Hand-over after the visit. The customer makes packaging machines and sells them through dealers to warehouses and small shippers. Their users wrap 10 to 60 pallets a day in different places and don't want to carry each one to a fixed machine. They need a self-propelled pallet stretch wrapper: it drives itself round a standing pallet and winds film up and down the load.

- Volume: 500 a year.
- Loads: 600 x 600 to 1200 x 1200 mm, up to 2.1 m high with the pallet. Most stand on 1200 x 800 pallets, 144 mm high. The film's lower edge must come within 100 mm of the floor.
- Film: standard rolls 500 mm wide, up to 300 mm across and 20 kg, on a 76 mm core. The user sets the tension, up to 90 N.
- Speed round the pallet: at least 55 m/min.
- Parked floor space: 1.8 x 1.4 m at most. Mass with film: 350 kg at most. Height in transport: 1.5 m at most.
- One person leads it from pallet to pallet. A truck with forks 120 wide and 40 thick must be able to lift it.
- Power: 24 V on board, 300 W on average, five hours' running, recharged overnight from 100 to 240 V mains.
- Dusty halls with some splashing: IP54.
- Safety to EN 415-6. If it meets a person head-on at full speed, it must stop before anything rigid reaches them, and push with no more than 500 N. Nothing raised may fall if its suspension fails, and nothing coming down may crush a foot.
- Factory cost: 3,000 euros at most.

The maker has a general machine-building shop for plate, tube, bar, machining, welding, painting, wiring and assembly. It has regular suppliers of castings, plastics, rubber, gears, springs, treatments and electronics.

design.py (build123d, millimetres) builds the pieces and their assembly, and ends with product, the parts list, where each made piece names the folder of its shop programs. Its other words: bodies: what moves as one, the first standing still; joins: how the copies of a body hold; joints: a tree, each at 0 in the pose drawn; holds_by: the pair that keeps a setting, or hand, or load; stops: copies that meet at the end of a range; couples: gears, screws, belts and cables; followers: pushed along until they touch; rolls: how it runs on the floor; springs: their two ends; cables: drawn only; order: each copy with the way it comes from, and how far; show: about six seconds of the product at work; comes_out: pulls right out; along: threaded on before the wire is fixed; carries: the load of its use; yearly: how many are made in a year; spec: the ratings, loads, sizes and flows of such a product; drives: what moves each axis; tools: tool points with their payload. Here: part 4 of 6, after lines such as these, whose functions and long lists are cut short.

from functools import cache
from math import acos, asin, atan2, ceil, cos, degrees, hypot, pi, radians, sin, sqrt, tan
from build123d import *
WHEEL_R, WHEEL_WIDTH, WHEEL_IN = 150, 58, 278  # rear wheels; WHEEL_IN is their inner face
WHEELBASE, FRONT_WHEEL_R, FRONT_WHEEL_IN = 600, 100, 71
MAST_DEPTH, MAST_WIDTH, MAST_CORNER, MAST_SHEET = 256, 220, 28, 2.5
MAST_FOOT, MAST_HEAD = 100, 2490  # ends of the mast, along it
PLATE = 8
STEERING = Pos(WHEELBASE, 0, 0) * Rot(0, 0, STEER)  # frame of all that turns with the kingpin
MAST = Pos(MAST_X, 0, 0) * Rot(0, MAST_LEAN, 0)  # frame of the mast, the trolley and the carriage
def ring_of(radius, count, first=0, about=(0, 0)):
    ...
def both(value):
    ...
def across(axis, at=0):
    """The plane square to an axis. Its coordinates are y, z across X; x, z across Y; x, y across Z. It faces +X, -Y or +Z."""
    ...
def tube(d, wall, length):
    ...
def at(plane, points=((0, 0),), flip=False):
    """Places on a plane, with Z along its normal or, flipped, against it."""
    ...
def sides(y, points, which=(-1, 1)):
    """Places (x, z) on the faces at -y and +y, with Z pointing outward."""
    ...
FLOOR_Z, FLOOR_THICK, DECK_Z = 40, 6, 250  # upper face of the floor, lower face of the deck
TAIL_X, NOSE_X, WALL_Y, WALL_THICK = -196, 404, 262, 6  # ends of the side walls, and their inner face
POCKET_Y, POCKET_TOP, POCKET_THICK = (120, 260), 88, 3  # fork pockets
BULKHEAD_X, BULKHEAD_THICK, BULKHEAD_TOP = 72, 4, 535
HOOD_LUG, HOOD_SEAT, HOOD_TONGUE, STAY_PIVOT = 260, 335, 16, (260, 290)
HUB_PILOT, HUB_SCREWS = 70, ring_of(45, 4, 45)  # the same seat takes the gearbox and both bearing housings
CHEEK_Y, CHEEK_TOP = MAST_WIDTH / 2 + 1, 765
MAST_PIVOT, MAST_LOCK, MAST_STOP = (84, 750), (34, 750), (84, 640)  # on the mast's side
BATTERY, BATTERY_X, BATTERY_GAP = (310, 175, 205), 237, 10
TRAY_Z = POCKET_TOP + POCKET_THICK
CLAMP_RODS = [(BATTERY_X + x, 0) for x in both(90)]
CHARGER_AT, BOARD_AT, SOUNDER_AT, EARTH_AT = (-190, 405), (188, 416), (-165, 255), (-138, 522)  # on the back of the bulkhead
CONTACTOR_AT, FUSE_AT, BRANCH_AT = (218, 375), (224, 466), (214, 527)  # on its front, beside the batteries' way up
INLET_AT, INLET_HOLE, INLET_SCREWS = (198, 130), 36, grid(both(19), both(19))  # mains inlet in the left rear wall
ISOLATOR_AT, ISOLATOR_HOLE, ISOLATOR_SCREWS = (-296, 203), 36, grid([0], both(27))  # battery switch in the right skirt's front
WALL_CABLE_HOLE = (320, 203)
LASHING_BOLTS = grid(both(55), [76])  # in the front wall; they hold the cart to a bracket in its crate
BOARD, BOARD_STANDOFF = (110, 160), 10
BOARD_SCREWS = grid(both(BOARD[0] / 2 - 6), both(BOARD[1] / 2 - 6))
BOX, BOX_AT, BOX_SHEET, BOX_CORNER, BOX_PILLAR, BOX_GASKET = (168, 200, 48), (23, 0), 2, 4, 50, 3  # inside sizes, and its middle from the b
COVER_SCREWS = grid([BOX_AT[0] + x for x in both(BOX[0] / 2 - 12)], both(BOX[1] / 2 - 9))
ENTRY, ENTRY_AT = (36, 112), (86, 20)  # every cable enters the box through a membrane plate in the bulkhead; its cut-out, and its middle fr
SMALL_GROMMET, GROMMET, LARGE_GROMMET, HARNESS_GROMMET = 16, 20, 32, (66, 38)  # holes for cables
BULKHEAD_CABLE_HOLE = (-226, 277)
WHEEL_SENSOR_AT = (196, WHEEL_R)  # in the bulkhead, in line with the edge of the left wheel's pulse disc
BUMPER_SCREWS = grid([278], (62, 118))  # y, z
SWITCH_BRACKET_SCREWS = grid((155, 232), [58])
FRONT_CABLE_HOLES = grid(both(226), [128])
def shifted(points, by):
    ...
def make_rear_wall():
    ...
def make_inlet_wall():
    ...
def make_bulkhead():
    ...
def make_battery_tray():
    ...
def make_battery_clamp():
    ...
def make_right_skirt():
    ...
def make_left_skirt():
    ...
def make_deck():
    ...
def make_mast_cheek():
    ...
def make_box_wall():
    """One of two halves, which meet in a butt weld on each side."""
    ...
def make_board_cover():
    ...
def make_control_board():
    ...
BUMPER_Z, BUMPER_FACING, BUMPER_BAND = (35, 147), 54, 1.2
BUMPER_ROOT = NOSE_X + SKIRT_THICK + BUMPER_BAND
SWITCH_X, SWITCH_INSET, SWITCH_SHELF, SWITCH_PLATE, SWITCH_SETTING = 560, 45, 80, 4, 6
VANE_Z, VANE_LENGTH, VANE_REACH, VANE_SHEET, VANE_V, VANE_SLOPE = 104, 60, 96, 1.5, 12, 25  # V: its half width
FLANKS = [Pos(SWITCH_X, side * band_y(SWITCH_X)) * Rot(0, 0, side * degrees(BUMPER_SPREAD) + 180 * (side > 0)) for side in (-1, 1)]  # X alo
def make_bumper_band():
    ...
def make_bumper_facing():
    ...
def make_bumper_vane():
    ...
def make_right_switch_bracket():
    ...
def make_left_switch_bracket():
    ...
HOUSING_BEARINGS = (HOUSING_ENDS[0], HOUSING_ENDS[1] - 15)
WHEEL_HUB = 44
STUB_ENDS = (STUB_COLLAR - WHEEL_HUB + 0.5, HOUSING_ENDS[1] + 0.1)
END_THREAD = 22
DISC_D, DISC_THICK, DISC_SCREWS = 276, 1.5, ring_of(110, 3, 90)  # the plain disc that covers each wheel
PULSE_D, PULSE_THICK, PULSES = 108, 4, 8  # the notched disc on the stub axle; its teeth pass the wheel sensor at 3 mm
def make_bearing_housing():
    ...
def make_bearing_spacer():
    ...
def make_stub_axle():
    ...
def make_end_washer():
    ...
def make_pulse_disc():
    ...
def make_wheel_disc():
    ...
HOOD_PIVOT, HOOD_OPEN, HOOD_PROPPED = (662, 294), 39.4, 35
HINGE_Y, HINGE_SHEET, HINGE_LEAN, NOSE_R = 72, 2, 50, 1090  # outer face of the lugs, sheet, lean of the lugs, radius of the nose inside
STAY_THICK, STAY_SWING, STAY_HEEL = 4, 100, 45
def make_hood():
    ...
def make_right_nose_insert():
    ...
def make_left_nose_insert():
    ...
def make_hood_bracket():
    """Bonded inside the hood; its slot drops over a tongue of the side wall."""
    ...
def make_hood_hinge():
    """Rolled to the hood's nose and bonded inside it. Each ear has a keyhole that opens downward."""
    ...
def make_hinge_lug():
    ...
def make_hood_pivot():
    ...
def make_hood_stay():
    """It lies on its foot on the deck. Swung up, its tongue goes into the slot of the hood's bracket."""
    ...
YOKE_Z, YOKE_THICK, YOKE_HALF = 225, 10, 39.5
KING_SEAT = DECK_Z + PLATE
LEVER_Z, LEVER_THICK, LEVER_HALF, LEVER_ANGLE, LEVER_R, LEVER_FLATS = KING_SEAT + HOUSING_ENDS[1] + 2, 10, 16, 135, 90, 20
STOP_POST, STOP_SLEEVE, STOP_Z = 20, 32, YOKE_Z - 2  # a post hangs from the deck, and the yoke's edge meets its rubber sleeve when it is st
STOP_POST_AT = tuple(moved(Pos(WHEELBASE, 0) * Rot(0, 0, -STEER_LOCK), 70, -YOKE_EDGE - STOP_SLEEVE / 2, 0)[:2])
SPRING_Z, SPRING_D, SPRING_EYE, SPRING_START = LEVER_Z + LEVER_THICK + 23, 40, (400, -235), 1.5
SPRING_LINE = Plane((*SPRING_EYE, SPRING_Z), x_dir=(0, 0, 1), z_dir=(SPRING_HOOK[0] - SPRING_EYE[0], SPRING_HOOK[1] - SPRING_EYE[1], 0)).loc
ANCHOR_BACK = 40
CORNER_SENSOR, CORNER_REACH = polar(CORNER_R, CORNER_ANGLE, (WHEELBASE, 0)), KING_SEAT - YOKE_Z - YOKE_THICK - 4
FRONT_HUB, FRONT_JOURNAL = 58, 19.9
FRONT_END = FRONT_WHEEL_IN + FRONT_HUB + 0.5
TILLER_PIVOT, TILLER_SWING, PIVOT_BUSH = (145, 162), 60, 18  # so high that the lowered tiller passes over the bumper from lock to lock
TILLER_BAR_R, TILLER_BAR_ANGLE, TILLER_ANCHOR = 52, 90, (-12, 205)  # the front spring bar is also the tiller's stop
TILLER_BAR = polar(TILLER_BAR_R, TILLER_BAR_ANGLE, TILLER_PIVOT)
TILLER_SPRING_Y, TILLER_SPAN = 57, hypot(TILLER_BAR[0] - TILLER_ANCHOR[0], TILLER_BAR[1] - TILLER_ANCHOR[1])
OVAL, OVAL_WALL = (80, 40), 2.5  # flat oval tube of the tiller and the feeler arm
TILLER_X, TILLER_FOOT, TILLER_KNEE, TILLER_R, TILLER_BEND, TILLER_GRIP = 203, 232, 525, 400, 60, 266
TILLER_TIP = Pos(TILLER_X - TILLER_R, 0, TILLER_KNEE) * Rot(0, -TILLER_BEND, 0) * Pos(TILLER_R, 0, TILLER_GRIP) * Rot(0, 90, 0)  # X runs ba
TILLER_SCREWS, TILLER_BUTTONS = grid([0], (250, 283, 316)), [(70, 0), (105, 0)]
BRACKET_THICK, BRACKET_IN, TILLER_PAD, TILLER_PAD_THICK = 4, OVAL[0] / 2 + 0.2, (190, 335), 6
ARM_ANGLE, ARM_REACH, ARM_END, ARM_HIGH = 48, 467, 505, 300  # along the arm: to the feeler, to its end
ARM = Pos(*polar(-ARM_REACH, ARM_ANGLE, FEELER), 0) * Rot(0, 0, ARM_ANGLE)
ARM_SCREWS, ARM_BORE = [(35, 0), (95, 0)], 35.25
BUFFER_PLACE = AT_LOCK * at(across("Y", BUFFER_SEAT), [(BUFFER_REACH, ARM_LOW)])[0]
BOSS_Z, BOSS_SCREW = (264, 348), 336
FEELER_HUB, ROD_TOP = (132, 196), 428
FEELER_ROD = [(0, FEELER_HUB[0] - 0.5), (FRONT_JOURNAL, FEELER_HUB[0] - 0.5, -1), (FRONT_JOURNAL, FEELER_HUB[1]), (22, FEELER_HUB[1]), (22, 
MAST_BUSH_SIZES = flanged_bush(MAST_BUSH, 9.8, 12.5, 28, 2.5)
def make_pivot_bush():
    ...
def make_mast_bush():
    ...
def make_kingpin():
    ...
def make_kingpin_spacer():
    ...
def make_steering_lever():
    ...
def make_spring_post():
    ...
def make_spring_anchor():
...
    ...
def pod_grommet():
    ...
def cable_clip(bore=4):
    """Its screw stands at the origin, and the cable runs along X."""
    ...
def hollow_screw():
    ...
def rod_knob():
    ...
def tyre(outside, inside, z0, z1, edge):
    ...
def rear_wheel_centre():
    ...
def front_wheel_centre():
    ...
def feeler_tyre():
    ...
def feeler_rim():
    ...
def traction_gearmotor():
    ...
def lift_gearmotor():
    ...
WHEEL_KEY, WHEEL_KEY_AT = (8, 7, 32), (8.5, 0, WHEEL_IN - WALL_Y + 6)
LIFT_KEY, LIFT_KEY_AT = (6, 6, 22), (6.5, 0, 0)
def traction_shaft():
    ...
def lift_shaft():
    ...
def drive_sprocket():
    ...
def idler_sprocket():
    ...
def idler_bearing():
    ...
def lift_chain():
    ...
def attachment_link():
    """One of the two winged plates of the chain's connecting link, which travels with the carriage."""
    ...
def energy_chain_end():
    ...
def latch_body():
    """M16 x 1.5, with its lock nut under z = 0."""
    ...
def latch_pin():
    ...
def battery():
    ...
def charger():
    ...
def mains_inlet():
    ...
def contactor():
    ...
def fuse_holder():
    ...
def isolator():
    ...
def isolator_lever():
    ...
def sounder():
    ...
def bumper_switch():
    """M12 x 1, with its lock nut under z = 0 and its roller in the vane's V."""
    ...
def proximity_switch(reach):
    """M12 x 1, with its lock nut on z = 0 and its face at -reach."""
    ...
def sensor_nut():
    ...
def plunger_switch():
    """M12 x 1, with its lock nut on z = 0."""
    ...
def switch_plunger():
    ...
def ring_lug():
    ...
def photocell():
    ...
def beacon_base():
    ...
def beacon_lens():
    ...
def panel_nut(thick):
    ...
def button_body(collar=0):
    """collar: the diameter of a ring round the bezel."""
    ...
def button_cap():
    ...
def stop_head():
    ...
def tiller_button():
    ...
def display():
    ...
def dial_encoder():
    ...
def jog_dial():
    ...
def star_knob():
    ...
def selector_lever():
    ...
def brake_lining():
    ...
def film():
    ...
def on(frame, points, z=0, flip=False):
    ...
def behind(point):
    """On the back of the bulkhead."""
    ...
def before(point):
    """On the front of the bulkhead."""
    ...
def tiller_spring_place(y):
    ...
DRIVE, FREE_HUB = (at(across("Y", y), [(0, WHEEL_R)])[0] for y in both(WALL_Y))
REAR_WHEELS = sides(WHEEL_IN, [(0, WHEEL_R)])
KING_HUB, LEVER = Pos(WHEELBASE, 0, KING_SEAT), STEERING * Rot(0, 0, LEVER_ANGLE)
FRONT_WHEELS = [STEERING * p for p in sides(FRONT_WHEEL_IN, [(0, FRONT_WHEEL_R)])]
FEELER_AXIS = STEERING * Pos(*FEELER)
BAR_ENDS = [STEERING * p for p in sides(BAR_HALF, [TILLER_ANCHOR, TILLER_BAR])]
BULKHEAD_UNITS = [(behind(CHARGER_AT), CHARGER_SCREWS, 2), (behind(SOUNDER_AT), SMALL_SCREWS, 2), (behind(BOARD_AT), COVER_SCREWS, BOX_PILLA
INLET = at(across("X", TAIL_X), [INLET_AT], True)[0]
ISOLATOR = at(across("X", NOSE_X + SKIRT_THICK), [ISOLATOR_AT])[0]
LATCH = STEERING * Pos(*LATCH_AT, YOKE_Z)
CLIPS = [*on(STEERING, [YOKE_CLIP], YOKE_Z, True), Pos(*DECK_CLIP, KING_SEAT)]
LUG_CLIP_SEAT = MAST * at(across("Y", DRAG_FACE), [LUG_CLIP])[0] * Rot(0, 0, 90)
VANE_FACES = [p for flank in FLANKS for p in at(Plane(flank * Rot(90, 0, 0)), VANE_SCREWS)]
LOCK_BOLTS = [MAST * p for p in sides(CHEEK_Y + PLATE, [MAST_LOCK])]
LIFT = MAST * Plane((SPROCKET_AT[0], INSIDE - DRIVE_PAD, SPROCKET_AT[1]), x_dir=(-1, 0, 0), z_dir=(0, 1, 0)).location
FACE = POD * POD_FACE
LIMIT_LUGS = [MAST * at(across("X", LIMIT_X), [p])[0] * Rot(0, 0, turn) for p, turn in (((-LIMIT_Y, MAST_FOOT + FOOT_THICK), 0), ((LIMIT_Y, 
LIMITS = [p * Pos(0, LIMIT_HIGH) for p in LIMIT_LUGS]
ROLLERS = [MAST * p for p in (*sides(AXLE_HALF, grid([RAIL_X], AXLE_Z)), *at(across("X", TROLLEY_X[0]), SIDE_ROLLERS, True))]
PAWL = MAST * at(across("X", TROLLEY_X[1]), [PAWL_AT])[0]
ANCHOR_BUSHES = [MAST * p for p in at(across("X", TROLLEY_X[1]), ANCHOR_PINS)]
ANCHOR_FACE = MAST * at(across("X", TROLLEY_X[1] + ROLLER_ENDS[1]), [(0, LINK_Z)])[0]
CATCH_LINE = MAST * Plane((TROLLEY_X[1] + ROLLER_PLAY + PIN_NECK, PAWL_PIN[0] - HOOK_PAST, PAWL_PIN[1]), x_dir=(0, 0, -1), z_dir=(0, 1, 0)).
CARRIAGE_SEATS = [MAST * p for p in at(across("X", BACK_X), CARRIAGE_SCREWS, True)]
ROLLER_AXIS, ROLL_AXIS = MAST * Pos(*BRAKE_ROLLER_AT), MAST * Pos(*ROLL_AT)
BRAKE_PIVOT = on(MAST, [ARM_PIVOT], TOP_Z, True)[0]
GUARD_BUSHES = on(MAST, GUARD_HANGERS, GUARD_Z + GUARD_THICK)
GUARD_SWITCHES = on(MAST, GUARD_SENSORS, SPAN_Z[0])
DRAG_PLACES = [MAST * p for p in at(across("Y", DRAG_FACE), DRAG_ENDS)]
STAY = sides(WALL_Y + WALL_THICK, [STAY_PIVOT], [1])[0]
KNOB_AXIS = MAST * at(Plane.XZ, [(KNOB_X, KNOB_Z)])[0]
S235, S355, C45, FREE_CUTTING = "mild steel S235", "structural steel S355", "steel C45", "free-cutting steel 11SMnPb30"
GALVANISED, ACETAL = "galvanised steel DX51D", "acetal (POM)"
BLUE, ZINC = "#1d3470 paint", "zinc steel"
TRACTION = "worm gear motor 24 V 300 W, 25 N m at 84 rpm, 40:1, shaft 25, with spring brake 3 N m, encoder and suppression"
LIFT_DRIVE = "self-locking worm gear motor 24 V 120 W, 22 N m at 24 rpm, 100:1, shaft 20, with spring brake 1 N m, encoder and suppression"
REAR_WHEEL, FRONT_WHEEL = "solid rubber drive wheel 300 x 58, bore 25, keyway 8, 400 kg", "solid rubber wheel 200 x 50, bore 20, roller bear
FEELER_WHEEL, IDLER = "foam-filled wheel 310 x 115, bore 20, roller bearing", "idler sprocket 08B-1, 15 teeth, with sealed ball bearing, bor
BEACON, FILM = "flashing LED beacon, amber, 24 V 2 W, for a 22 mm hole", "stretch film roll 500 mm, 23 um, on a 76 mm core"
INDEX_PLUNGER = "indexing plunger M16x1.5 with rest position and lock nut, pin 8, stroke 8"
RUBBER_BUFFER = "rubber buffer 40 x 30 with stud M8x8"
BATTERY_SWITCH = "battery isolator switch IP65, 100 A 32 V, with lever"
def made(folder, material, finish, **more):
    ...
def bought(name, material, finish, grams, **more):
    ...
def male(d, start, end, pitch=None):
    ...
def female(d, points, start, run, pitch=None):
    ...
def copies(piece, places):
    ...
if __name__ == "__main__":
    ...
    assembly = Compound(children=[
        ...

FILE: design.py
        at(across("X", TAIL_X), [(-POCKET_Y[0] - 8 - WALL_Y, 0)])[0] * make_rear_wall(),  # Rear wall-1
        across("X", TAIL_X).location * make_inlet_wall(),  # Inlet wall-1
        across("X", BULKHEAD_X).location * make_bulkhead(),  # Bulkhead-1
        Pos(0, 0, POCKET_TOP) * make_battery_tray(),  # Battery tray-1
        *copies(make_mast_cheek(), [across("Y", y).location for y in (-CHEEK_Y, CHEEK_Y + PLATE)]),  # Mast cheek
        Pos() * make_right_skirt(),  # Right skirt-1
        Pos() * make_left_skirt(),  # Left skirt-1
        Pos(0, 0, DECK_Z) * make_deck(),  # Deck-1
        Pos(*STOP_POST_AT, STOP_Z) * make_stop_post(),  # Stop post-1
        BUFFER_PLACE * Pos(0, 0, -PLATE) * make_buffer_lug(),  # Buffer lug-1
        *copies(make_hinge_lug(), [across("Y", y).location for y in (PLATE - HINGE_Y, HINGE_Y)]),  # Hinge lug
        *copies(make_hood_pivot(), [place * Rot(0, 0, side * HINGE_LEAN) for side, place in zip((-1, 1), sides(HINGE_Y, [HOOD_PIVOT]))]),  # Hood pivot
        SPRING_LINE * Pos(0, 0, -ANCHOR_BACK - YOKE_THICK) * make_spring_anchor(),  # Spring anchor-1
        Pos(*STOP_POST_AT, STOP_Z) * make_stop_sleeve(),  # Stop sleeve-1
        BUFFER_PLACE * rubber_buffer(),  # Steering buffer-1
        *copies(hex_bolt(8, 10), at(across("X", NOSE_X), LASHING_BOLTS)),  # Lashing bolt
        # Traction drive and rear wheels
        DRIVE * traction_gearmotor(),  # Traction gearmotor-1
        *copies(button_screw(8, 20), on(DRIVE, HUB_SCREWS, WALL_THICK)),  # Gearbox screw, thread lock
        DRIVE * traction_shaft(),  # Traction output shaft-1
        DRIVE * Pos(*WHEEL_KEY_AT) * parallel_key(*WHEEL_KEY),  # Wheel key-1
        *copies(rear_wheel_centre(), REAR_WHEELS),  # Rear wheel centre
        *copies(tyre(2 * WHEEL_R, 250, 0, WHEEL_WIDTH, 10), REAR_WHEELS),  # Rear tyre
        *copies(make_end_washer(), [p * Pos(0, 0, WHEEL_HUB) for p in REAR_WHEELS]),  # End washer
        *copies(cap_screw(10, 20), [p * Pos(0, 0, 4) for p in [p * Pos(0, 0, WHEEL_HUB) for p in REAR_WHEELS]]),  # End screw, thread lock
        *copies(make_wheel_disc(), [p * Pos(0, 0, WHEEL_WIDTH) for p in REAR_WHEELS]),  # Wheel disc
        *copies(button_screw(5, 10), [q for p in REAR_WHEELS for q in on(p, DISC_SCREWS, WHEEL_WIDTH + DISC_THICK)]),  # Disc screw, thread lock
        *copies(make_bearing_housing(), [FREE_HUB, KING_HUB]),  # Bearing housing
        *copies(button_screw(8, 16), [*on(FREE_HUB, HUB_SCREWS, -WALL_THICK, True), *on(KING_HUB, HUB_SCREWS, -PLATE, True)]),  # Housing screw, thread lock
        *copies(outer_ring(6205), [p * Pos(0, 0, z) for p in (FREE_HUB, KING_HUB) for z in HOUSING_BEARINGS]),  # Bearing 6205 outer ring
        *copies(inner_ring(6205), [p * Pos(0, 0, z) for p in (FREE_HUB, KING_HUB) for z in HOUSING_BEARINGS]),  # Bearing 6205 inner ring
        *copies(make_bearing_spacer(), [p * Pos(0, 0, HOUSING_BEARINGS[0] + 15) for p in (FREE_HUB, KING_HUB)]),  # Bearing spacer

        FREE_HUB * make_stub_axle(),  # Stub axle-1
        FREE_HUB * Pos(0, 0, STUB_ENDS[1]) * make_end_washer(),  # End washer-3
        FREE_HUB * Pos(0, 0, STUB_ENDS[1] + 4) * make_pulse_disc(),  # Pulse disc-1
        FREE_HUB * Pos(0, 0, STUB_ENDS[1]) * Pos(0, 0, 4 + PULSE_THICK) * cap_screw(10, 20),  # End screw, thread lock-3
        before(WHEEL_SENSOR_AT) * proximity_switch(CORNER_REACH),  # Wheel sensor-1
        # Steering
        STEERING * Pos(0, 0, YOKE_Z) * make_yoke(),  # Yoke-1
        LEVER * make_kingpin(),  # Kingpin-1
        *copies(make_steering_cheek(), [STEERING * across("Y", y).location for y in (PLATE - YOKE_HALF, YOKE_HALF)]),  # Steering cheek
        STEERING * Pos(0, 0, FRONT_WHEEL_R) * Rot(90, 0, 0) * make_front_axle(),  # Front axle-1
        *copies(make_spring_bar(), [STEERING * p for p in at(Plane.XZ, [TILLER_ANCHOR, TILLER_BAR])]),  # Spring bar
        LEVER * Pos(0, 0, LEVER_Z - 2) * make_kingpin_spacer(),  # Kingpin spacer-1
        LEVER * Pos(0, 0, LEVER_Z) * make_steering_lever(),  # Steering lever-1
        LEVER * Pos(LEVER_R, 0, LEVER_Z + LEVER_THICK) * make_spring_post(),  # Spring post-1
        LEVER * Pos(0, 0, LEVER_Z + LEVER_THICK) * make_end_washer(),  # End washer-4
        LEVER * Pos(0, 0, LEVER_Z + LEVER_THICK + 4) * hollow_screw(),  # Kingpin screw, thread lock-1
        SPRING_LINE * Rot(0, 0, 90) * spring_eye(),  # Spring eye-1
        *copies(hex_nut(10), [SPRING_LINE * Pos(0, 0, z) for z in (-ANCHOR_BACK, -ANCHOR_BACK - YOKE_THICK - 8.4)]),  # Spring eye nut
        SPRING_LINE * Pos(0, 0, SPRING_START) * Rot(0, 0, 90) * make_steering_spring(),  # Steering spring-1
        LATCH * latch_body(),  # Steering latch-1
        LATCH * latch_pin(),  # Steering latch pin-1
        Pos(*CORNER_SENSOR, KING_SEAT) * proximity_switch(CORNER_REACH),  # Corner sensor-1
        Pos(*CORNER_SENSOR, DECK_Z) * sensor_nut(),  # Corner sensor nut-1
        *copies(cable_clip(), CLIPS),  # Cable clip
        *copies(button_screw(4, 8), [p * Pos(0, 0, 1.2) for p in (*CLIPS, LUG_CLIP_SEAT)]),  # Clip screw, thread lock
        *copies(front_wheel_centre(), FRONT_WHEELS),  # Front wheel centre
        *copies(tyre(2 * FRONT_WHEEL_R, 156, 4, FRONT_HUB - 4, 12), FRONT_WHEELS),  # Front tyre
        *copies(make_end_washer(), [p * Pos(0, 0, FRONT_END - FRONT_WHEEL_IN) for p in FRONT_WHEELS]),  # End washer
        *copies(cap_screw(10, 20), [p * Pos(0, 0, 4) for p in [p * Pos(0, 0, FRONT_END - FRONT_WHEEL_IN) for p in FRONT_WHEELS]]),  # End screw, thread lock
        # Tiller
        *copies(make_tiller_fork(), [STEERING * across("Y", y).location for y in (-BRACKET_IN, BRACKET_IN + BRACKET_THICK)]),  # Tiller fork
        STEERING * across("X", TILLER_X + OVAL[1] / 2).location * make_tiller_pad(),  # Tiller pad-1
        *copies(make_pivot_bush(), [STEERING * p for p in sides(YOKE_HALF, [TILLER_PIVOT])]),  # Pivot bush
        *copies(hex_bolt(8, 16), [STEERING * p for p in sides(YOKE_HALF + 7.5, [TILLER_PIVOT])]),  # Tiller pivot bolt, thread lock
        *copies(make_tiller_spring(), [STEERING * tiller_spring_place(y) for y in both(TILLER_SPRING_Y)]),  # Tiller spring
        *copies(tube(18, 5.8, 1.6), BAR_ENDS),  # Bar washer
        *copies(hex_bolt(6, 10), [p * Pos(0, 0, 1.6) for p in BAR_ENDS]),  # Bar screw, thread lock
        STEERING * make_tiller_tube(),  # Tiller tube-1
        *copies(make_grip_loop(), [STEERING * TILLER_TIP * Rot(turn, 0, 0) for turn in (0, 180)]),  # Grip loop
        *copies(make_crush_sleeve(), [*[STEERING * p for p in at(across("X", TILLER_X - OVAL[1] / 2), TILLER_SCREWS)], *on(STEERING * ARM, ARM_SCREWS, YOKE_Z - OVAL[1])]),  # Crush sleeve
        *copies(hex_bolt(10, 60), [STEERING * p for p in at(across("X", TILLER_X + OVAL[1] / 2 + TILLER_PAD_THICK), TILLER_SCREWS)]),  # Tiller bolt
        *copies(hex_nut(10, True), [STEERING * p for p in at(across("X", TILLER_X - OVAL[1] / 2), TILLER_SCREWS, True)]),  # Tiller nut
        *copies(tiller_button(), on(STEERING * TILLER_FACE, TILLER_BUTTONS)),  # Drive button
        *copies(oval_plug(), [STEERING * TILLER_TIP * Rot(0, -90, 0), STEERING * ARM * Pos(ARM_END, 0, ARM_HIGH) * Rot(0, 90, 0)]),  # Tube plug
        # Feeler
        STEERING * ARM * make_feeler_arm(),  # Feeler arm-1
        FEELER_AXIS * make_feeler_boss(),  # Feeler boss-1
        *copies(hex_bolt(10, 65), on(STEERING * ARM, ARM_SCREWS, YOKE_Z + YOKE_THICK)),  # Arm bolt
        *copies(hex_nut(10, True), on(STEERING * ARM, ARM_SCREWS, YOKE_Z - OVAL[1], True)),  # Arm nut
        FEELER_AXIS * make_feeler_rod(),  # Feeler rod-1
        FEELER_AXIS * at(across("X", 11 + 10), [(0, BOSS_SCREW)])[0] * hex_bolt(6, 10),  # Feeler clamp bolt, thread lock-1
        FEELER_AXIS * Pos(0, 0, ROD_TOP) * rod_knob(),  # Feeler knob-1
        FEELER_AXIS * feeler_rim(),  # Feeler rim-1
        FEELER_AXIS * feeler_tyre(),  # Feeler tyre-1
        FEELER_AXIS * Pos(0, 0, FEELER_ROD[0][1]) * Rot(180, 0, 0) * make_end_washer(),  # End washer-7
        FEELER_AXIS * Pos(0, 0, FEELER_ROD[0][1]) * Rot(180, 0, 0) * Pos(0, 0, 4) * cap_screw(10, 20),  # End screw, thread lock-6
        # Bumper
        Pos() * make_bumper_band(),  # Bumper band-1
        Pos() * make_bumper_facing(),  # Bumper facing-1
        *copies(hex_bolt(6, 10), at(across("X", BUMPER_ROOT), [(side * y, z) for side in (-1, 1) for y, z in BUMPER_SCREWS])),  # Bumper screw, thread lock
        *copies(clinch_nut(6), at(across("X", NOSE_X), [(side * y, z) for side in (-1, 1) for y, z in BUMPER_SCREWS], True)),  # Bumper nut
        Pos() * make_right_switch_bracket(),  # Right switch bracket-1
        Pos() * make_left_switch_bracket(),  # Left switch bracket-1
        *copies(button_screw(6, 10), at(across("X", NOSE_X + SWITCH_PLATE), [(side * y, z) for side in (-1, 1) for y, z in SWITCH_BRACKET_SCREWS])),  # Bracket screw, thread lock
        *copies(bumper_switch(), [flank * Pos(0, SWITCH_INSET, SWITCH_SHELF - SWITCH_PLATE) for flank in FLANKS]),  # Bumper switch
        *copies(make_bumper_vane(), FLANKS),  # Bumper vane
        *copies(button_screw(6, 12), [p * Pos(0, 0, BUMPER_BAND) for p in VANE_FACES]),  # Vane screw
        *copies(hex_nut(6, True), [p * Rot(180, 0, 0) * Pos(0, 0, VANE_SHEET) for p in VANE_FACES]),  # Vane nut
        # Batteries and electrics
        *copies(battery(), [Pos(BATTERY_X, y, TRAY_Z) for y in both((BATTERY[1] + BATTERY_GAP) / 2)]),  # Battery
        *copies(threaded_rod(6, 280), at(across("Z", FLOOR_Z - FLOOR_THICK + 280), CLAMP_RODS)),  # Clamp rod
        Pos(0, 0, TRAY_Z + BATTERY[2]) * make_battery_clamp(),  # Battery clamp-1
        *copies(hex_nut(6, True), at(across("Z", TRAY_Z + BATTERY[2] + 3), CLAMP_RODS)),  # Clamp nut
        behind(CHARGER_AT) * charger(),  # Charger-1
        before(CONTACTOR_AT) * contactor(),  # Main contactor-1
        before(FUSE_AT) * fuse_holder(),  # Fuse holder-1
        before(BRANCH_AT) * fuse_holder(),  # Branch fuse holder-1
        ISOLATOR * isolator(),  # Battery isolator-1
        ISOLATOR * Rot(0, 0, 8) * isolator_lever(),  # Isolator lever-1
        *copies(button_screw(4, 10), on(ISOLATOR, ISOLATOR_SCREWS, 4)),  # Isolator screw
        INLET * mains_inlet(),  # Mains inlet-1
        *copies(button_screw(4, 10), on(INLET, INLET_SCREWS, 4)),  # Inlet screw
        behind(SOUNDER_AT) * sounder(),  # Sounder-1
        behind(EARTH_AT) * ring_lug(),  # Earth lug-1
        *copies(standoff(4, BOARD_STANDOFF, 6), on(behind(BOARD_AT), BOARD_SCREWS)),  # Board standoff
        behind(BOARD_AT) * Pos(0, 0, BOARD_STANDOFF) * make_control_board(),  # Control board-1
        *copies(button_screw(4, 8), on(behind(BOARD_AT), BOARD_SCREWS, BOARD_STANDOFF + 1.6)),  # Board screw
        *copies(make_box_wall(), [behind(BOARD_AT) * Pos(*BOX_AT) * Rot(0, 0, turn) for turn in (0, 180)]),  # Box wall
        behind(BOARD_AT) * Pos(*ENTRY_AT, -BULKHEAD_THICK) * cable_entry(),  # Cable entry-1
        *copies(standoff(4, BOX_PILLAR, 6), on(behind(BOARD_AT), COVER_SCREWS)),  # Cover pillar
        behind(BOARD_AT) * Pos(0, 0, BOX_PILLAR) * make_board_cover(),  # Board cover-1
        behind(BOARD_AT) * Pos(0, 0, BOX_PILLAR) * box_gasket(),  # Cover gasket-1
        *copies(button_screw(4, 6), [q for p, screws, z in BULKHEAD_UNITS for q in on(p, screws, z)]),  # Unit screw, thread lock
        # Hood
        Pos() * make_hood(),  # Hood-1
        Pos() * make_right_nose_insert(),  # Right nose insert-1
        Pos() * make_left_nose_insert(),  # Left nose insert-1
        *copies(make_hood_bracket(), [Pos(HOOD_LUG, 0, HOOD_SEAT) * Rot(0, 0, turn) for turn in (180, 0)]),  # Hood bracket
        Pos() * make_hood_hinge(),  # Hood hinge-1
        at(across("Y", WALL_Y + WALL_THICK + 0.5 + STAY_THICK), [STAY_PIVOT])[0] * make_hood_stay(),  # Hood stay-1
        STAY * make_pivot_bush(),  # Pivot bush-3
        STAY * Pos(0, 0, 7.5) * hex_bolt(8, 25),  # Stay bolt-1
        on(STAY, [(0, 0)], -WALL_THICK, True)[0] * hex_nut(8, True),  # Stay nut-1
        # Mast
        MAST * make_right_mast_shell(),  # Right mast shell-1
        MAST * make_left_mast_shell(),  # Left mast shell-1
        *copies(make_guide_rail(), [MAST * Pos(RAIL_X, 0, RAIL_FOOT) * Rot(0, 0, turn) * Pos(0, -INSIDE) for turn in (0, 180)]),  # Guide rail
        *copies(make_hinge_pad(), [MAST * across("Y", y).location for y in (PAD_THICK - INSIDE, INSIDE)]),  # Hinge pad
        MAST * across("Y", INSIDE).location * make_drive_pad(),  # Drive pad-1
        MAST * at(across("Y", INSIDE), [POD_HOLE])[0] * make_cable_peg(),  # Cable peg-1
        MAST * across("X", RACK_X).location * make_catch_rack(),  # Catch rack-1
        MAST * across("X", HALF_DEPTH - 2 * MAST_SHEET).location * make_front_strip(),  # Front strip-1
        MAST * Pos(0, 0, MAST_HEAD) * make_head_plate(),  # Head plate-1
        MAST * across("Y", -HALF_WIDTH).location * make_hatch_cover(),  # Hatch cover-1
        *copies(button_screw(4, 8), [MAST * p for p in sides(HALF_WIDTH + HATCH_SHEET, HATCH_SCREWS, [-1])]),  # Hatch screw, thread lock
        *copies(make_mast_bush(), [MAST * p for p in sides(HALF_WIDTH, [MAST_PIVOT, MAST_STOP])]),  # Mast bush
        *copies(hex_bolt(12, 30), [MAST * p for p in sides(HALF_WIDTH + MAST_BUSH_SIZES[-1][1], [MAST_PIVOT, MAST_STOP])]),  # Mast pivot bolt
        *copies(hex_bolt(12, 25), LOCK_BOLTS),  # Mast lock bolt
        MAST * make_foot_bracket(),  # Foot bracket-1
        *copies(button_screw(6, 10), [MAST * p for p in sides(HALF_WIDTH, FOOT_SCREWS)]),  # Foot screw, thread lock
        MAST * Pos(0, 0, BRIDGE_Z) * make_idler_bridge(),  # Idler bridge-1
        *copies(cap_screw(8, 16), on(MAST, BRIDGE_SCREWS, BRIDGE_Z + PLATE)),  # Bridge screw
        *copies(rubber_buffer(), [*on(MAST, [BUFFER_AT], MAST_FOOT + FOOT_THICK), *on(MAST, [BUFFER_AT], BRIDGE_Z, True)]),  # Lift buffer
        *copies(make_limit_lug(), LIMIT_LUGS),  # Limit lug
        *copies(proximity_switch(LIMIT_REACH), LIMITS),  # Lift limit switch
        MAST * Pos(0, 0, CAP_RIM) * make_mast_cap(),  # Mast cap-1
        MAST * Pos(*EYE_AT, BRIDGE_Z + PLATE) * make_cap_post(),  # Cap post-1
        MAST * Pos(*EYE_AT, CAP_TOP) * eye_bolt(17),  # Lifting eye-1
        MAST * Pos(*BEACON_AT, CAP_TOP) * beacon_base(),  # Beacon base-1
        MAST * Pos(*BEACON_AT, CAP_TOP) * beacon_lens(),  # Beacon lens-1
        MAST * Pos(*BEACON_AT, CAP_TOP) * panel_nut(CAP_WALL),  # Beacon nut-1
        # Lift drive
        LIFT * lift_gearmotor(),  # Lift gearmotor-1
        *copies(button_screw(8, 20), [MAST * p for p in sides(HALF_WIDTH, LIFT_SCREWS, [1])]),  # Lift drive screw, thread lock
        CHAIN * lift_shaft(),  # Lift output shaft-1
        CHAIN * Pos(*LIFT_KEY_AT) * parallel_key(*LIFT_KEY),  # Sprocket key-1
        CHAIN * drive_sprocket(),  # Drive sprocket-1
        CHAIN * at(across("X", 20.5), [(0, 15)])[0] * set_screw(6, 8),  # Sprocket set screw-1
        CHAIN * lift_chain(),  # Lift chain-1
        MAST * make_idler_hanger(),  # Idler hanger-1
        *copies(hex_bolt(8, 70), on(MAST, TENSION_SCREWS, HANGER_Z - HANGER_THICK, True)),  # Tension screw, thread lock
        *copies(hex_nut(8, True), on(MAST, TENSION_SCREWS, BRIDGE_Z + PLATE)),  # Tension nut
        CHAIN * Pos(CHAIN_SPAN, 0) * Rot(0, 0, 180) * idler_sprocket(),  # Idler sprocket-1
        CHAIN * Pos(CHAIN_SPAN, 0) * idler_bearing(),  # Idler sprocket bearing-1
        CHAIN * Pos(CHAIN_SPAN, 0, -HANGER_Y) * Rot(180, 0, 0) * hex_bolt(12, 60),  # Idler bolt-1
        CHAIN * Pos(CHAIN_SPAN, 0, HANGER_Y + HANGER_THICK) * hex_nut(12, True),  # Idler nut-1
        # Control pod
        POD * make_pod_bracket(),  # Pod bracket-1
        *copies(clinch_nut(4), [*on(POD, POD_BRACKET_SCREWS, -MAST_SHEET, True), *[POD * p for k, side in enumerate(POD_SIDES) for p in at(side.offset(-POD_FLANGE), pod_side_screws(k), True)]]),  # Clinch nut
        *copies(clinch_nut(4), [MAST * p for p in at(across("Y", -INSIDE), HATCH_SCREWS, True)]),  # Clinch nut
        *copies(clinch_nut(4), on(POD * POD_FACE, POD_TOP_SCREWS, -POD_TONGUE_DEPTH, True)),  # Clinch nut
        *copies(button_screw(4, 8), on(POD, POD_BRACKET_SCREWS, 2)),  # Pod bracket screw, nylon patch
        POD * make_pod(),  # Pod-1
        POD * pod_seal(),  # Pod seal-1
        *copies(button_screw(4, 8), [POD * p for k, side in enumerate(POD_SIDES) for p in at(side.offset(POD_PLAY), pod_side_screws(k))]),  # Pod screw, nylon patch
        *copies(button_screw(4, 8), on(POD * POD_FACE, POD_TOP_SCREWS, POD_PLAY)),  # Pod screw, nylon patch
        FACE * Pos(0, 0, FASCIA_TAPE) * make_display_fascia(),  # Display fascia-1
        FACE * Pos(0, 0, -FASCIA) * make_display_pane(),  # Display pane-1
        FACE * Pos(0, 0, FASCIA_TAPE) * make_button_fascia(),  # Button fascia-1
        FACE * Pos(*PANEL_AT, PANEL_Z) * make_panel_board(),  # Panel board-1
        *copies(standoff(3, PANEL_STANDOFF), on(FACE, shifted(PANEL_SCREWS, PANEL_AT), PANEL_Z + 1.6)),  # Panel standoff
        *copies(button_screw(3, 6), [*on(FACE, shifted(PANEL_SCREWS, PANEL_AT)[:2], POD_PLAY), *on(FACE, shifted(PANEL_SCREWS, PANEL_AT), PANEL_Z, True)]),  # Panel screw
        *copies(button_screw(3, 8), on(FACE, shifted(PANEL_SCREWS, PANEL_AT)[2:], FASCIA_TOP)),  # Fascia screw
        FACE * Pos(*DISPLAY_AT, PANEL_Z + 1.6) * display(),  # Display-1
        FACE * Pos(*DIAL_AT, PANEL_Z + 1.6) * dial_encoder(),  # Dial encoder-1
        FACE * Pos(*DIAL_AT, PANEL_Z + 1.6 + 6.5) * tube(12, 2.5, 4),  # Dial seal-1
        FACE * Pos(*DIAL_AT, 1) * jog_dial(),  # Jog dial-1
        FACE * Pos(*BUTTONS[0], FASCIA_TOP) * button_body(),  # Power button body-1
        FACE * Pos(*BUTTONS[0], FASCIA_TOP) * button_cap(),  # Power button cap-1
        FACE * Pos(*BUTTONS[0], FASCIA_TOP) * panel_nut(FASCIA_TOP + POD_WALL),  # Power button nut-1
        *copies(button_body(), on(FACE, BUTTONS[1:], FASCIA_TOP)),  # Push button body
        *copies(button_cap(), on(FACE, BUTTONS[1:], FASCIA_TOP)),  # Push button cap
        *copies(panel_nut(FASCIA_TOP + POD_WALL), on(FACE, BUTTONS[1:], FASCIA_TOP)),  # Push button nut
        FACE * Pos(*STOP_AT, FASCIA_TOP) * button_body(48),  # Emergency stop body-1
        FACE * Pos(*STOP_AT, FASCIA_TOP) * stop_head(),  # Emergency stop head-1
        FACE * Pos(*STOP_AT, FASCIA_TOP) * panel_nut(FASCIA_TOP + POD_WALL),  # Emergency stop nut-1
        # Trolley and fall catch
        MAST * across("X", TROLLEY_X[0]).location * make_trolley_plate(),  # Trolley plate-1
        *copies(make_trolley_axle(), [MAST * Pos(RAIL_X, 0, z) * Rot(90, 0, 0) for z in AXLE_Z]),  # Trolley axle
        MAST * across("Y", FLANGE_THICK / 2).location * make_trolley_neck(),  # Trolley neck-1
        MAST * across("X", FLANGE_X).location * make_trolley_flange(),  # Trolley flange-1
        PAWL * make_pawl_pivot(),  # Pawl pivot-1
        PAWL * Pos(0, 0, -PLATE - PIVOT_PAD_THICK) * make_pivot_pad(),  # Pivot pad-1
        MAST * across("Y", DRAG_FACE + PLATE).location * make_energy_chain_lug(),  # Energy chain lug-1
        *copies(energy_chain_end(), DRAG_PLACES),  # Energy chain end
        *copies(button_screw(6, 10), [p * Pos(0, 0, 3) for p in DRAG_PLACES]),  # Energy chain screw, thread lock
        LUG_CLIP_SEAT * cable_clip(LUG_CLIP_BORE),  # Lug clip-1
        MAST * across("X", TROLLEY_X[1] + ROLLER_PLAY).location * make_chain_anchor(),  # Chain anchor-1
        ANCHOR_FACE * make_anchor_pad(),  # Anchor pad-1
        *copies(attachment_link(), [ANCHOR_FACE * Pos(0, 0, ANCHOR_PAD) * Rot(0, 0, turn) for turn in (0, 180)]),  # Attachment link
        *copies(cap_screw(4, 25), on(ANCHOR_FACE, LINK_SCREWS, ANCHOR_PAD + LINK_SHEET)),  # Link screw, thread lock
        *copies(make_guide_roller(), ROLLERS),  # Guide roller
        *copies(make_roller_bush(), [*ROLLERS[:4], BRAKE_PIVOT, *ANCHOR_BUSHES]),  # Roller bush
        *copies(cap_screw(8, 25), [p * Pos(0, 0, ROLLER_BUSH_HIGH) for p in (*ROLLERS[:4], BRAKE_PIVOT, *ANCHOR_BUSHES)]),  # Roller screw, thread lock
        *copies(make_eccentric_bush(), ROLLERS[4:]),  # Eccentric bush
        *copies(cap_screw(8, 30), [p * Pos(0, ECCENTRIC, ECCENTRIC_HIGH) for p in ROLLERS[4:]]),  # Eccentric screw, thread lock
        PAWL * Pos(0, 0, ROLLER_PLAY) * make_catch_pawl(),  # Catch pawl-1
        PAWL * Pos(0, 0, sum(ROLLER_ENDS)) * make_end_washer(),  # End washer-8
        PAWL * Pos(0, 0, sum(ROLLER_ENDS) + 4) * cap_screw(10, 20),  # End screw, thread lock-7
        MAST * at(across("X", TROLLEY_X[1] + ROLLER_PLAY), [PAWL_PIN])[0] * necked_pin(),  # Pawl pin-1
        MAST * at(across("X", TROLLEY_X[0] + 35), [PAWL_POST])[0] * cap_screw(6, 35),  # Catch spring screw-1
        MAST * at(across("X", TROLLEY_X[1]), [PAWL_POST])[0] * hex_nut(6),  # Catch spring nut-1
        CATCH_LINE * make_catch_spring(),  # Catch spring-1
        # Film carriage
        MAST * across("X", BACK_X).location * make_carriage_back(),  # Carriage back-1
        MAST * Pos(0, 0, BASE_Z) * make_carriage_base(),  # Carriage base-1
        MAST * Pos(0, 0, TOP_Z) * make_carriage_top(),  # Carriage top-1
        MAST * across("Y", KNOB_LUG_Y).location * make_knob_lug(),  # Knob lug-1
        *copies(tube(*LOCK_WASHER), CARRIAGE_SEATS),  # Carriage lock washer
        *copies(cap_screw(10, 20), [p * Pos(0, 0, LOCK_WASHER[2]) for p in CARRIAGE_SEATS]),  # Carriage screw
        ROLLER_AXIS * Pos(0, 0, SPAN_Z[0]) * make_roller_shaft(),  # Roller shaft-1
        *copies(make_shaft_spacer(), [ROLLER_AXIS * Pos(0, 0, z) for z in (SPAN_Z[0], DRUM_TOP)]),  # Shaft spacer
        *copies(outer_ring(6202), [ROLLER_AXIS * Pos(0, 0, z) for z in (SPAN_Z[0] + 4, DRUM_TOP - 11)]),  # Bearing 6202 outer ring
        *copies(inner_ring(6202), [ROLLER_AXIS * Pos(0, 0, z) for z in (SPAN_Z[0] + 4, DRUM_TOP - 11)]),  # Bearing 6202 inner ring
        ROLLER_AXIS * Pos(0, 0, ROLLER_TUBE_Z[0]) * make_roller_tube(),  # Roller tube-1
        ROLLER_AXIS * Pos(0, 0, SPAN_Z[0] + 15) * make_roller_spacer_tube(),  # Roller spacer tube-1
        ROLLER_AXIS * Pos(0, 0, DRUM_TOP - 11 - WAVE_FITTED) * wave_washer(),  # Wave washer-1

        ROLLER_AXIS * Pos(0, 0, ROLL_Z) * make_roller_cover(),  # Roller cover-1
        ROLLER_AXIS * Pos(0, 0, SPAN_Z[0] + 4) * make_roller_plug(),  # Roller plug-1
        ROLLER_AXIS * Pos(0, 0, DRUM_TOP) * Rot(180, 0, 0) * make_brake_drum(),  # Brake drum-1
        *copies(make_idler_shaft(), on(MAST, IDLERS, SPAN_Z[0])),  # Idler shaft
        *copies(make_idler_tube(), on(MAST, IDLERS, SPAN_Z[0] + 4)),  # Idler tube
        *copies(make_idler_bush(), [*on(MAST, IDLERS, SPAN_Z[0]), *on(MAST, IDLERS, SPAN_Z[0] + IDLER_LENGTH + 8, True)]),  # Idler bush
        *copies(make_idler_sleeve(), on(MAST, IDLERS, TOP_Z - IDLER_SLEEVE)),  # Idler sleeve
        *copies(countersunk_screw(8, 20), [*on(MAST, [BRAKE_ROLLER_AT, ROLL_AT], BASE_Z, True), *on(MAST, [BRAKE_ROLLER_AT], TOP_Z + PLATE)]),  # Shaft screw
        *copies(countersunk_screw(6, 20), [*on(MAST, IDLERS, BASE_Z, True), *on(MAST, IDLERS, TOP_Z + PLATE)]),  # Idler screw
        ROLL_AXIS * Pos(0, 0, SPAN_Z[0]) * make_roll_spindle(),  # Roll spindle-1
        ROLL_AXIS * Pos(0, 0, SPAN_Z[0]) * make_lower_cone(),  # Lower cone-1
        ROLL_AXIS * Pos(0, 0, SPAN_Z[0] + LOWER_CONE[-1][1]) * make_cone_tube(),  # Cone tube-1
        ROLL_AXIS * Pos(0, 0, UPPER_CONE_Z) * make_upper_cone(),  # Upper cone-1
        ROLL_AXIS * Pos(0, 0, SPAN_Z[0] + SPINDLE_LENGTH) * make_end_washer(),  # End washer-9
        ROLL_AXIS * Pos(0, 0, SPAN_Z[0] + SPINDLE_LENGTH) * Pos(0, 0, 4) * cap_screw(10, 20),  # End screw, thread lock-8
        ROLL_AXIS * Pos(0, 0, ROLL_Z) * tube(ROLL_CORE + 12, 6, ROLL_WIDTH),  # Film core-1
        ROLL_AXIS * Pos(0, 0, ROLL_Z) * film(),  # Stretch film-1
        MAST * Pos(0, 0, GUARD_Z) * make_carriage_guard(),  # Carriage guard-1
        *copies(make_guard_bush(), GUARD_BUSHES),  # Guard bush
        *copies(button_screw(8, 40), on(MAST, GUARD_HANGERS, GUARD_Z, True)),  # Guard screw
        *copies(hex_nut(8, True), [p * Pos(0, 0, GUARD_BUSH[-1][1]) for p in GUARD_BUSHES]),  # Guard nut
        *copies(plunger_switch(), GUARD_SWITCHES),  # Guard switch
        *copies(switch_plunger(), GUARD_SWITCHES),  # Guard switch plunger
        # Grommets
        *copies(grommet(GROMMET), [*at(across("X", NOSE_X), FRONT_CABLE_HOLES), MAST * Pos(*BRIDGE_CABLE, BRIDGE_Z + PLATE), *at(across("Y", -WALL_Y), [WALL_CABLE_HOLE], True)]),  # Grommet
        before(BULKHEAD_CABLE_HOLE) * grommet(LARGE_GROMMET),  # Large grommet-1
        MAST * sides(HALF_WIDTH + 2, [POD_HOLE])[0] * pod_grommet(),  # Pod grommet-1
        *copies(grommet(SMALL_GROMMET), [MAST * p for p in (*at(across("X", TROLLEY_X[1]), [TROLLEY_CABLE]), *at(across("X", BACK_X), [BACK_CABLE], True), Pos(*HEAD_CABLE, HEAD_TOP))]),  # Small grommet
        MAST * at(across("X", HALF_DEPTH - MAST_SHEET), [(0, HARNESS_HOLE)])[0] * grommet(*HARNESS_GROMMET),  # Harness grommet-1
        # Film brake and carriage head
        MAST * Pos(0, 0, ARM_Z) * make_brake_arm(),  # Brake arm-1
        ROLLER_AXIS * Pos(0, 0, SHOE_Z) * make_brake_shoe(),  # Brake shoe-1
        ROLLER_AXIS * Pos(0, 0, SHOE_Z) * brake_lining(),  # Brake lining-1
        *copies(cap_screw(4, SHOE_SCREW), [ROLLER_AXIS * seat.location for seat in shoe_screw_planes(SHOE_SCREW_R, SHOE_SCREW_Z)]),  # Shoe screw, thread lock
        KNOB_AXIS * Pos(0, 0, -TAIL_SEAT_Y) * make_brake_spring(),  # Brake spring-1
        KNOB_AXIS * Pos(0, 0, -KNOB_Y) * star_knob(),  # Brake knob-1
        KNOB_AXIS * Pos(0, 0, -SPRING_SEAT_Y - 8.4) * hex_nut(10),  # Spring seat nut, thread lock-1
        MAST * Pos(*CAM_AT, TOP_Z) * make_selector_cam(),  # Selector cam-1
        MAST * Pos(*CAM_AT, LEVER_FOOT) * selector_lever(),  # Selector lever-1
        MAST * Pos(*CAM_AT, TOP_Z) * at(across("X", -CAM_SCREW_SEAT), [(0, CAM_SCREW_Z)], True)[0] * button_screw(4, 10),  # Selector screw, nylon patch-1
        MAST * Pos(0, 0, HEAD_RIM) * make_head_cover(),  # Head cover-1
        *copies(button_screw(4, 10), on(MAST, COVER_TOP_SCREWS, HEAD_TOP)),  # Head cover screw
        MAST * Pos(*PHOTOCELL_AT, HEAD_TOP) * photocell(),  # Photocell-1
        *copies(cap_screw(4, 25), on(MAST, PHOTOCELL_SCREWS, HEAD_TOP + 17)),  # Photocell screw
    ])

product = {
    "name": "Self-propelled pallet stretch wrapper",
    "yearly": 500,
    "pieces": {
        "Floor plate": made("floor_plate", S235, BLUE, threads=female(6, CLAMP_RODS, FLOOR_THICK, -FLOOR_THICK)),
        "Fork pocket": made("fork_pocket", S235, BLUE),
        "Drive wall": made("drive_wall", S235, BLUE),
        "Free wall": made("free_wall", S235, BLUE),
        "Front wall": made("front_wall", S235, BLUE),
        "Rear wall": made("rear_wall", S235, BLUE),
        "Inlet wall": made("inlet_wall", S235, BLUE, threads=female(4, shifted(INLET_SCREWS, INLET_AT), BULKHEAD_THICK, -BULKHEAD_THICK)),
        "Bulkhead": made("bulkhead", S235, BLUE),
        "Battery tray": made("battery_tray", S235, BLUE),
        "Mast cheek": made("mast_cheek", S235, BLUE),
        "Right skirt": made("right_skirt", S235, BLUE),
        "Left skirt": made("left_skirt", S235, BLUE),
        "Deck": made("deck", S235, BLUE),
        "Stop post": made("stop_post", S235, BLUE),
        "Buffer lug": made("buffer_lug", S235, BLUE),
        "Hinge lug": made("hinge_lug", S235, BLUE),
        "Hood pivot": made("hood_pivot", S235, BLUE),
        "Spring anchor": made("spring_anchor", S235, BLUE),
        "Stop sleeve": made("stop_sleeve", "rubber NR", "black rubber"),
        "Steering buffer": bought(RUBBER_BUFFER, "rubber", "black rubber", 55, threads=male(8, 0, -8)),
        "Lashing bolt": {"bought": "ISO4017 M8x10", "finish": ZINC},
        "Traction gearmotor": bought(TRACTION, "aluminium A380", "grey paint", 9700, threads=female(8, HUB_SCREWS, 0, -16)),
        "Gearbox screw, thread lock": {"bought": "ISO7380 M8x20"},
        "Traction output shaft": bought(TRACTION, "steel C45", "steel", 950, threads=female(10, [(0, 0)], WHEEL_IN - WALL_Y + WHEEL_HUB - 0.5, -END_THREAD)),
        "Wheel key": bought("parallel key DIN 6885 A 8 x 7 x 32", "steel C45", "steel", 13),
        "Rear wheel centre": bought(REAR_WHEEL, "aluminium A380", "black paint", 2100, threads=female(5, DISC_SCREWS, WHEEL_WIDTH, -14)),
        "Rear tyre": bought(REAR_WHEEL, "rubber", "black rubber", 1500),
        "End washer": made("end_washer", FREE_CUTTING, ZINC),
        "End screw, thread lock": {"bought": "ISO4762 M10x20", "finish": ZINC},
        "Wheel disc": made("wheel_disc", S235, "black paint"),
        "Disc screw, thread lock": {"bought": "ISO7380 M5x10", "finish": "blackened steel"},
        "Bearing housing": made("bearing_housing", FREE_CUTTING, ZINC),
        "Housing screw, thread lock": {"bought": "ISO7380 M8x16"},
        "Bearing 6205 outer ring": {"bought": "BEARING 6205"},
        "Bearing 6205 inner ring": {"bought": "BEARING 6205"},
        "Bearing spacer": made("bearing_spacer", FREE_CUTTING, ZINC),
        "Stub axle": made("stub_axle", C45, ZINC),
        "Pulse disc": made("pulse_disc", S235, ZINC),
        "Wheel sensor": bought("inductive sensor M12x1, 8 mm, 24 V PNP NO, with lock nut", "brass", "nickel", 30, threads=male(12, 0, -CORNER_REACH, 1)),
        "Yoke": made("yoke", S235, BLUE),
        "Kingpin": made("kingpin", S355, BLUE),
        "Steering cheek": made("steering_cheek", S235, BLUE),
        "Front axle": made("front_axle", S355, BLUE),
        "Spring bar": made("spring_bar", S235, BLUE),
        "Kingpin spacer": made("kingpin_spacer", FREE_CUTTING, ZINC),
        "Steering lever": made("steering_lever", S235, ZINC),
        "Spring post": made("spring_post", S235, ZINC),
        "Spring eye": bought("swing bolt DIN 444 LB M10x75", "steel", "zinc steel", 55, threads=male(10, -20, -75)),
        "Spring eye nut": {"bought": "ISO4032 M10"},
        "Steering spring": made("steering_spring", "spring steel", "blackened steel"),
        "Steering latch": bought(INDEX_PLUNGER, "steel", "zinc steel", 60, threads=male(16, 0, DECK_Z - YOKE_Z - 2, 1.5)),
        "Steering latch pin": bought(INDEX_PLUNGER, "steel", "black plastic", 35),
        "Corner sensor": bought("inductive sensor M12x1, 8 mm, 24 V PNP NO, with lock nut", "brass", "nickel", 30, threads=male(12, 0, -CORNER_REACH, 1)),
        "Corner sensor nut": bought("thin hexagon nut M12x1", "brass", "nickel", 4, threads=female(12, [(0, 0)], 0, -4, 1)),
        "Cable clip": bought("cushioned P-clip DIN 3016 for a 4 mm cable", "steel", ZINC, 3),
        "Clip screw, thread lock": {"bought": "ISO7380 M4x8"},
        "Kingpin screw, thread lock": bought("hollow socket cap screw M10x20, 8.8, bore 5.5", "steel", ZINC, 19, threads=male(10, 0, -20)),
        "Front wheel centre": bought(FRONT_WHEEL, "PA6", "black plastic", 520),
        "Front tyre": bought(FRONT_WHEEL, "rubber", "black rubber", 720),
        "Tiller fork": made("tiller_fork", S235, BLUE),
        "Tiller pad": made("tiller_pad", S235, BLUE),
        "Pivot bush": made("pivot_bush", "brass C360", "brass"),
        "Tiller pivot bolt, thread lock": {"bought": "ISO4017 M8x16", "finish": ZINC},
        "Tiller spring": made("tiller_spring", "spring steel", "blackened steel"),
        "Bar washer": bought("large washer ISO 7093, 6.4 x 18 x 1.6", "steel", ZINC, 3),
        "Bar screw, thread lock": {"bought": "ISO4017 M6x10", "finish": ZINC},
        "Tiller tube": made("tiller_tube", S235, BLUE),
        "Grip loop": made("grip_loop", S235, BLUE),
        "Crush sleeve": made("crush_sleeve", S235, BLUE),
        "Tiller bolt": {"bought": "ISO4017 M10x60", "finish": ZINC},
        "Tiller nut": {"bought": "ISO7040 M10"},
        "Drive button": bought("push button 16 mm, momentary, 1 NO, 24 V, IP65", "PA6", "black plastic", 12, threads=male(16, 0, -12, 1)),
        "Tube plug": bought("domed ribbed plug for flat oval tube 80 x 40", "LDPE", "#16244d plastic", 25),
        "Feeler arm": made("feeler_arm", S235, BLUE),
        "Feeler boss": made("feeler_boss", S235, BLUE),
        "Arm bolt": {"bought": "ISO4017 M10x65", "finish": ZINC},
        "Arm nut": {"bought": "ISO7040 M10"},
        "Feeler rod": made("feeler_rod", FREE_CUTTING, ZINC),
        "Feeler clamp bolt, thread lock": {"bought": "ISO4017 M6x10", "finish": ZINC},
        "Feeler knob": bought("tapered knob with stud M10x14", "steel", "zinc steel", 95, threads=male(10, 0, -14)),
        "Feeler rim": bought(FEELER_WHEEL, "PP", "grey plastic", 600),
        "Feeler tyre": bought(FEELER_WHEEL, "rubber", "black rubber", 1700),
        "Bumper band": made("bumper_band", "spring steel", "blackened steel"),
        "Bumper facing": made("bumper_facing", "foam", "#24262c rubber"),
        "Bumper screw, thread lock": {"bought": "ISO4017 M6x10"},
        "Bumper nut": {"bought": "CLINCH M6"},
        "Right switch bracket": made("right_switch_bracket", S235, BLUE),
        "Left switch bracket": made("left_switch_bracket", S235, BLUE),
        "Bracket screw, thread lock": {"bought": "ISO7380 M6x10"},
        "Bumper switch": bought("safety microswitch with M12x1 roller plunger and lock nut, 2 NC with positive opening, 24 V 3 A, opens at 0.6 mm, 5.5 mm overtravel", "PBT", "black plastic", 45, threads=male(12, 0, 16, 1)),
        "Bumper vane": made("bumper_vane", GALVANISED, ZINC),
        "Vane screw": {"bought": "ISO7380 M6x12"},
        "Vane nut": {"bought": "ISO7040 M6"},
        "Battery": bought("semi-traction lead-acid battery 12 V 75 Ah", "PP", "light grey plastic", 27000),
        "Clamp rod": {"bought": "ROD M6x280"},
        "Battery clamp": made("battery_clamp", S235, BLUE),
        "Clamp nut": {"bought": "ISO7040 M6"},
        "Charger": bought("sealed high-frequency battery charger IP65, 100-240 V AC, 24 V 10 A, 320 W, with leads and interlock contact", "aluminium 6063-T6", "aluminium", 1500),
        "Main contactor": bought("DC contactor 24 V 80 A, coil 5 W", "PBT", "black plastic", 210),
        "Fuse holder": bought("fuse holder with MIDI fuse 40 A 32 V", "PA6", "black plastic", 45),
        "Branch fuse holder": bought("covered holder with two blade fuses, 5 A and 15 A, 32 V", "PA6", "black plastic", 40),
        "Battery isolator": bought(BATTERY_SWITCH, "PA6", "black plastic", 110),
        "Isolator lever": bought(BATTERY_SWITCH, "steel", "zinc steel", 35),
        "Isolator screw": {"bought": "ISO7380 M4x10", "finish": "blackened steel"},
        "Mains inlet": bought("flanged mains inlet IP54 with spring lid, 2 poles and earth, 250 V 10 A", "PA6", "blue plastic", 55),
        "Inlet screw": {"bought": "ISO7380 M4x10"},
        "Sounder": bought("piezo sounder 24 V 20 mA, 90 dB", "PBT", "black plastic", 25),
        "Earth lug": bought("toothed ring cable lug M4, 1.5 mm2", "brass", "nickel", 1),
        "Board standoff": bought("hexagon standoff M4x10, male and female", "brass", "nickel", 3, threads=male(4, 0, -6) + female(4, [(0, 0)], BOARD_STANDOFF, -8)),
        "Control board": made("control_board", "FR4", "green plastic"),
        "Board screw": {"bought": "ISO7380 M4x8"},
        "Board cover": made("board_cover", GALVANISED, ZINC),
        "Box wall": made("box_wall", S235, BLUE),
        "Cable entry": bought("snap-in membrane cable entry plate IP65, for a cut-out 112 x 36 and 22 cables", "TPE", "grey rubber", 40),
        "Cover pillar": bought("hexagon standoff M4x50, male and female", "brass", "nickel", 17, threads=male(4, 0, -6) + female(4, [(0, 0)], BOX_PILLAR, -8)),
        "Cover gasket": bought("self-adhesive closed-cell EPDM foam tape 8 x 3", "foam", "black rubber", 3),
        "Unit screw, thread lock": {"bought": "ISO7380 M4x6"},
        "Hood": made("hood", "ABS", "white plastic"),
        "Right nose insert": made("right_nose_insert", "ABS", "#45454b plastic"),
        "Left nose insert": made("left_nose_insert", "ABS", "#45454b plastic"),
        "Hood bracket": made("hood_bracket", GALVANISED, ZINC),
        "Hood hinge": made("hood_hinge", GALVANISED, ZINC),
        "Hood stay": made("hood_stay", S235, ZINC),
        "Stay bolt": {"bought": "ISO4017 M8x25", "finish": ZINC},
        "Stay nut": {"bought": "ISO7040 M8"},
        "Right mast shell": made("right_mast_shell", S235, BLUE),
        "Left mast shell": made("left_mast_shell", S235, BLUE),
        "Guide rail": made("guide_rail", S235, BLUE),
        "Hinge pad": made("hinge_pad", S235, BLUE),
        "Drive pad": made("drive_pad", S235, BLUE),
        "Cable peg": made("cable_peg", S235, BLUE),
        "Catch rack": made("catch_rack", S355, BLUE),
        "Front strip": made("front_strip", S235, BLUE),
        "Head plate": made("head_plate", S235, BLUE),
        "Hatch cover": made("hatch_cover", GALVANISED, ZINC),
        "Hatch screw, thread lock": {"bought": "ISO7380 M4x8"},
        "Mast bush": made("mast_bush", "brass C360", "nickel"),
        "Mast pivot bolt": {"bought": "ISO4017 M12x30", "finish": ZINC},
        "Mast lock bolt": {"bought": "ISO4017 M12x25", "finish": ZINC},
        "Foot bracket": made("foot_bracket", S235, ZINC),
        "Foot screw, thread lock": {"bought": "ISO7380 M6x10"},
        "Idler bridge": made("idler_bridge", S235, ZINC),
        "Bridge screw": {"bought": "ISO4762 M8x16"},
        "Lift buffer": bought(RUBBER_BUFFER, "rubber", "black rubber", 55, threads=male(8, 0, -8)),
        "Limit lug": made("limit_lug", S235, ZINC),
        "Lift limit switch": bought("inductive limit switch M12x1, 8 mm, 24 V PNP NC, with lock nut", "brass", "nickel", 35, threads=male(12, 0, -LIMIT_REACH, 1)),
        "Mast cap": made("mast_cap", "ABS", "#1d3470 plastic"),
        "Cap post": made("cap_post", S235, ZINC),
        "Lifting eye": bought("lifting eye bolt DIN 580 M10", "steel", "zinc steel", 110, threads=male(10, 0, -17)),
        "Beacon base": bought(BEACON, "PC", "black plastic", 45, threads=male(22, 0, -16, 1.5)),
        "Beacon lens": bought(BEACON, "PC", "#e8641a plastic", 30),
        "Beacon nut": bought(BEACON, "PA6", "black plastic", 4, threads=female(22, [(0, 0)], -CAP_WALL, -6, 1.5)),
        "Lift gearmotor": bought(LIFT_DRIVE, "aluminium A380", "grey paint", 5800, threads=female(8, ring_of(37.5, 4, 45), 0, -16)),
        "Lift drive screw, thread lock": {"bought": "ISO7380 M8x20"},
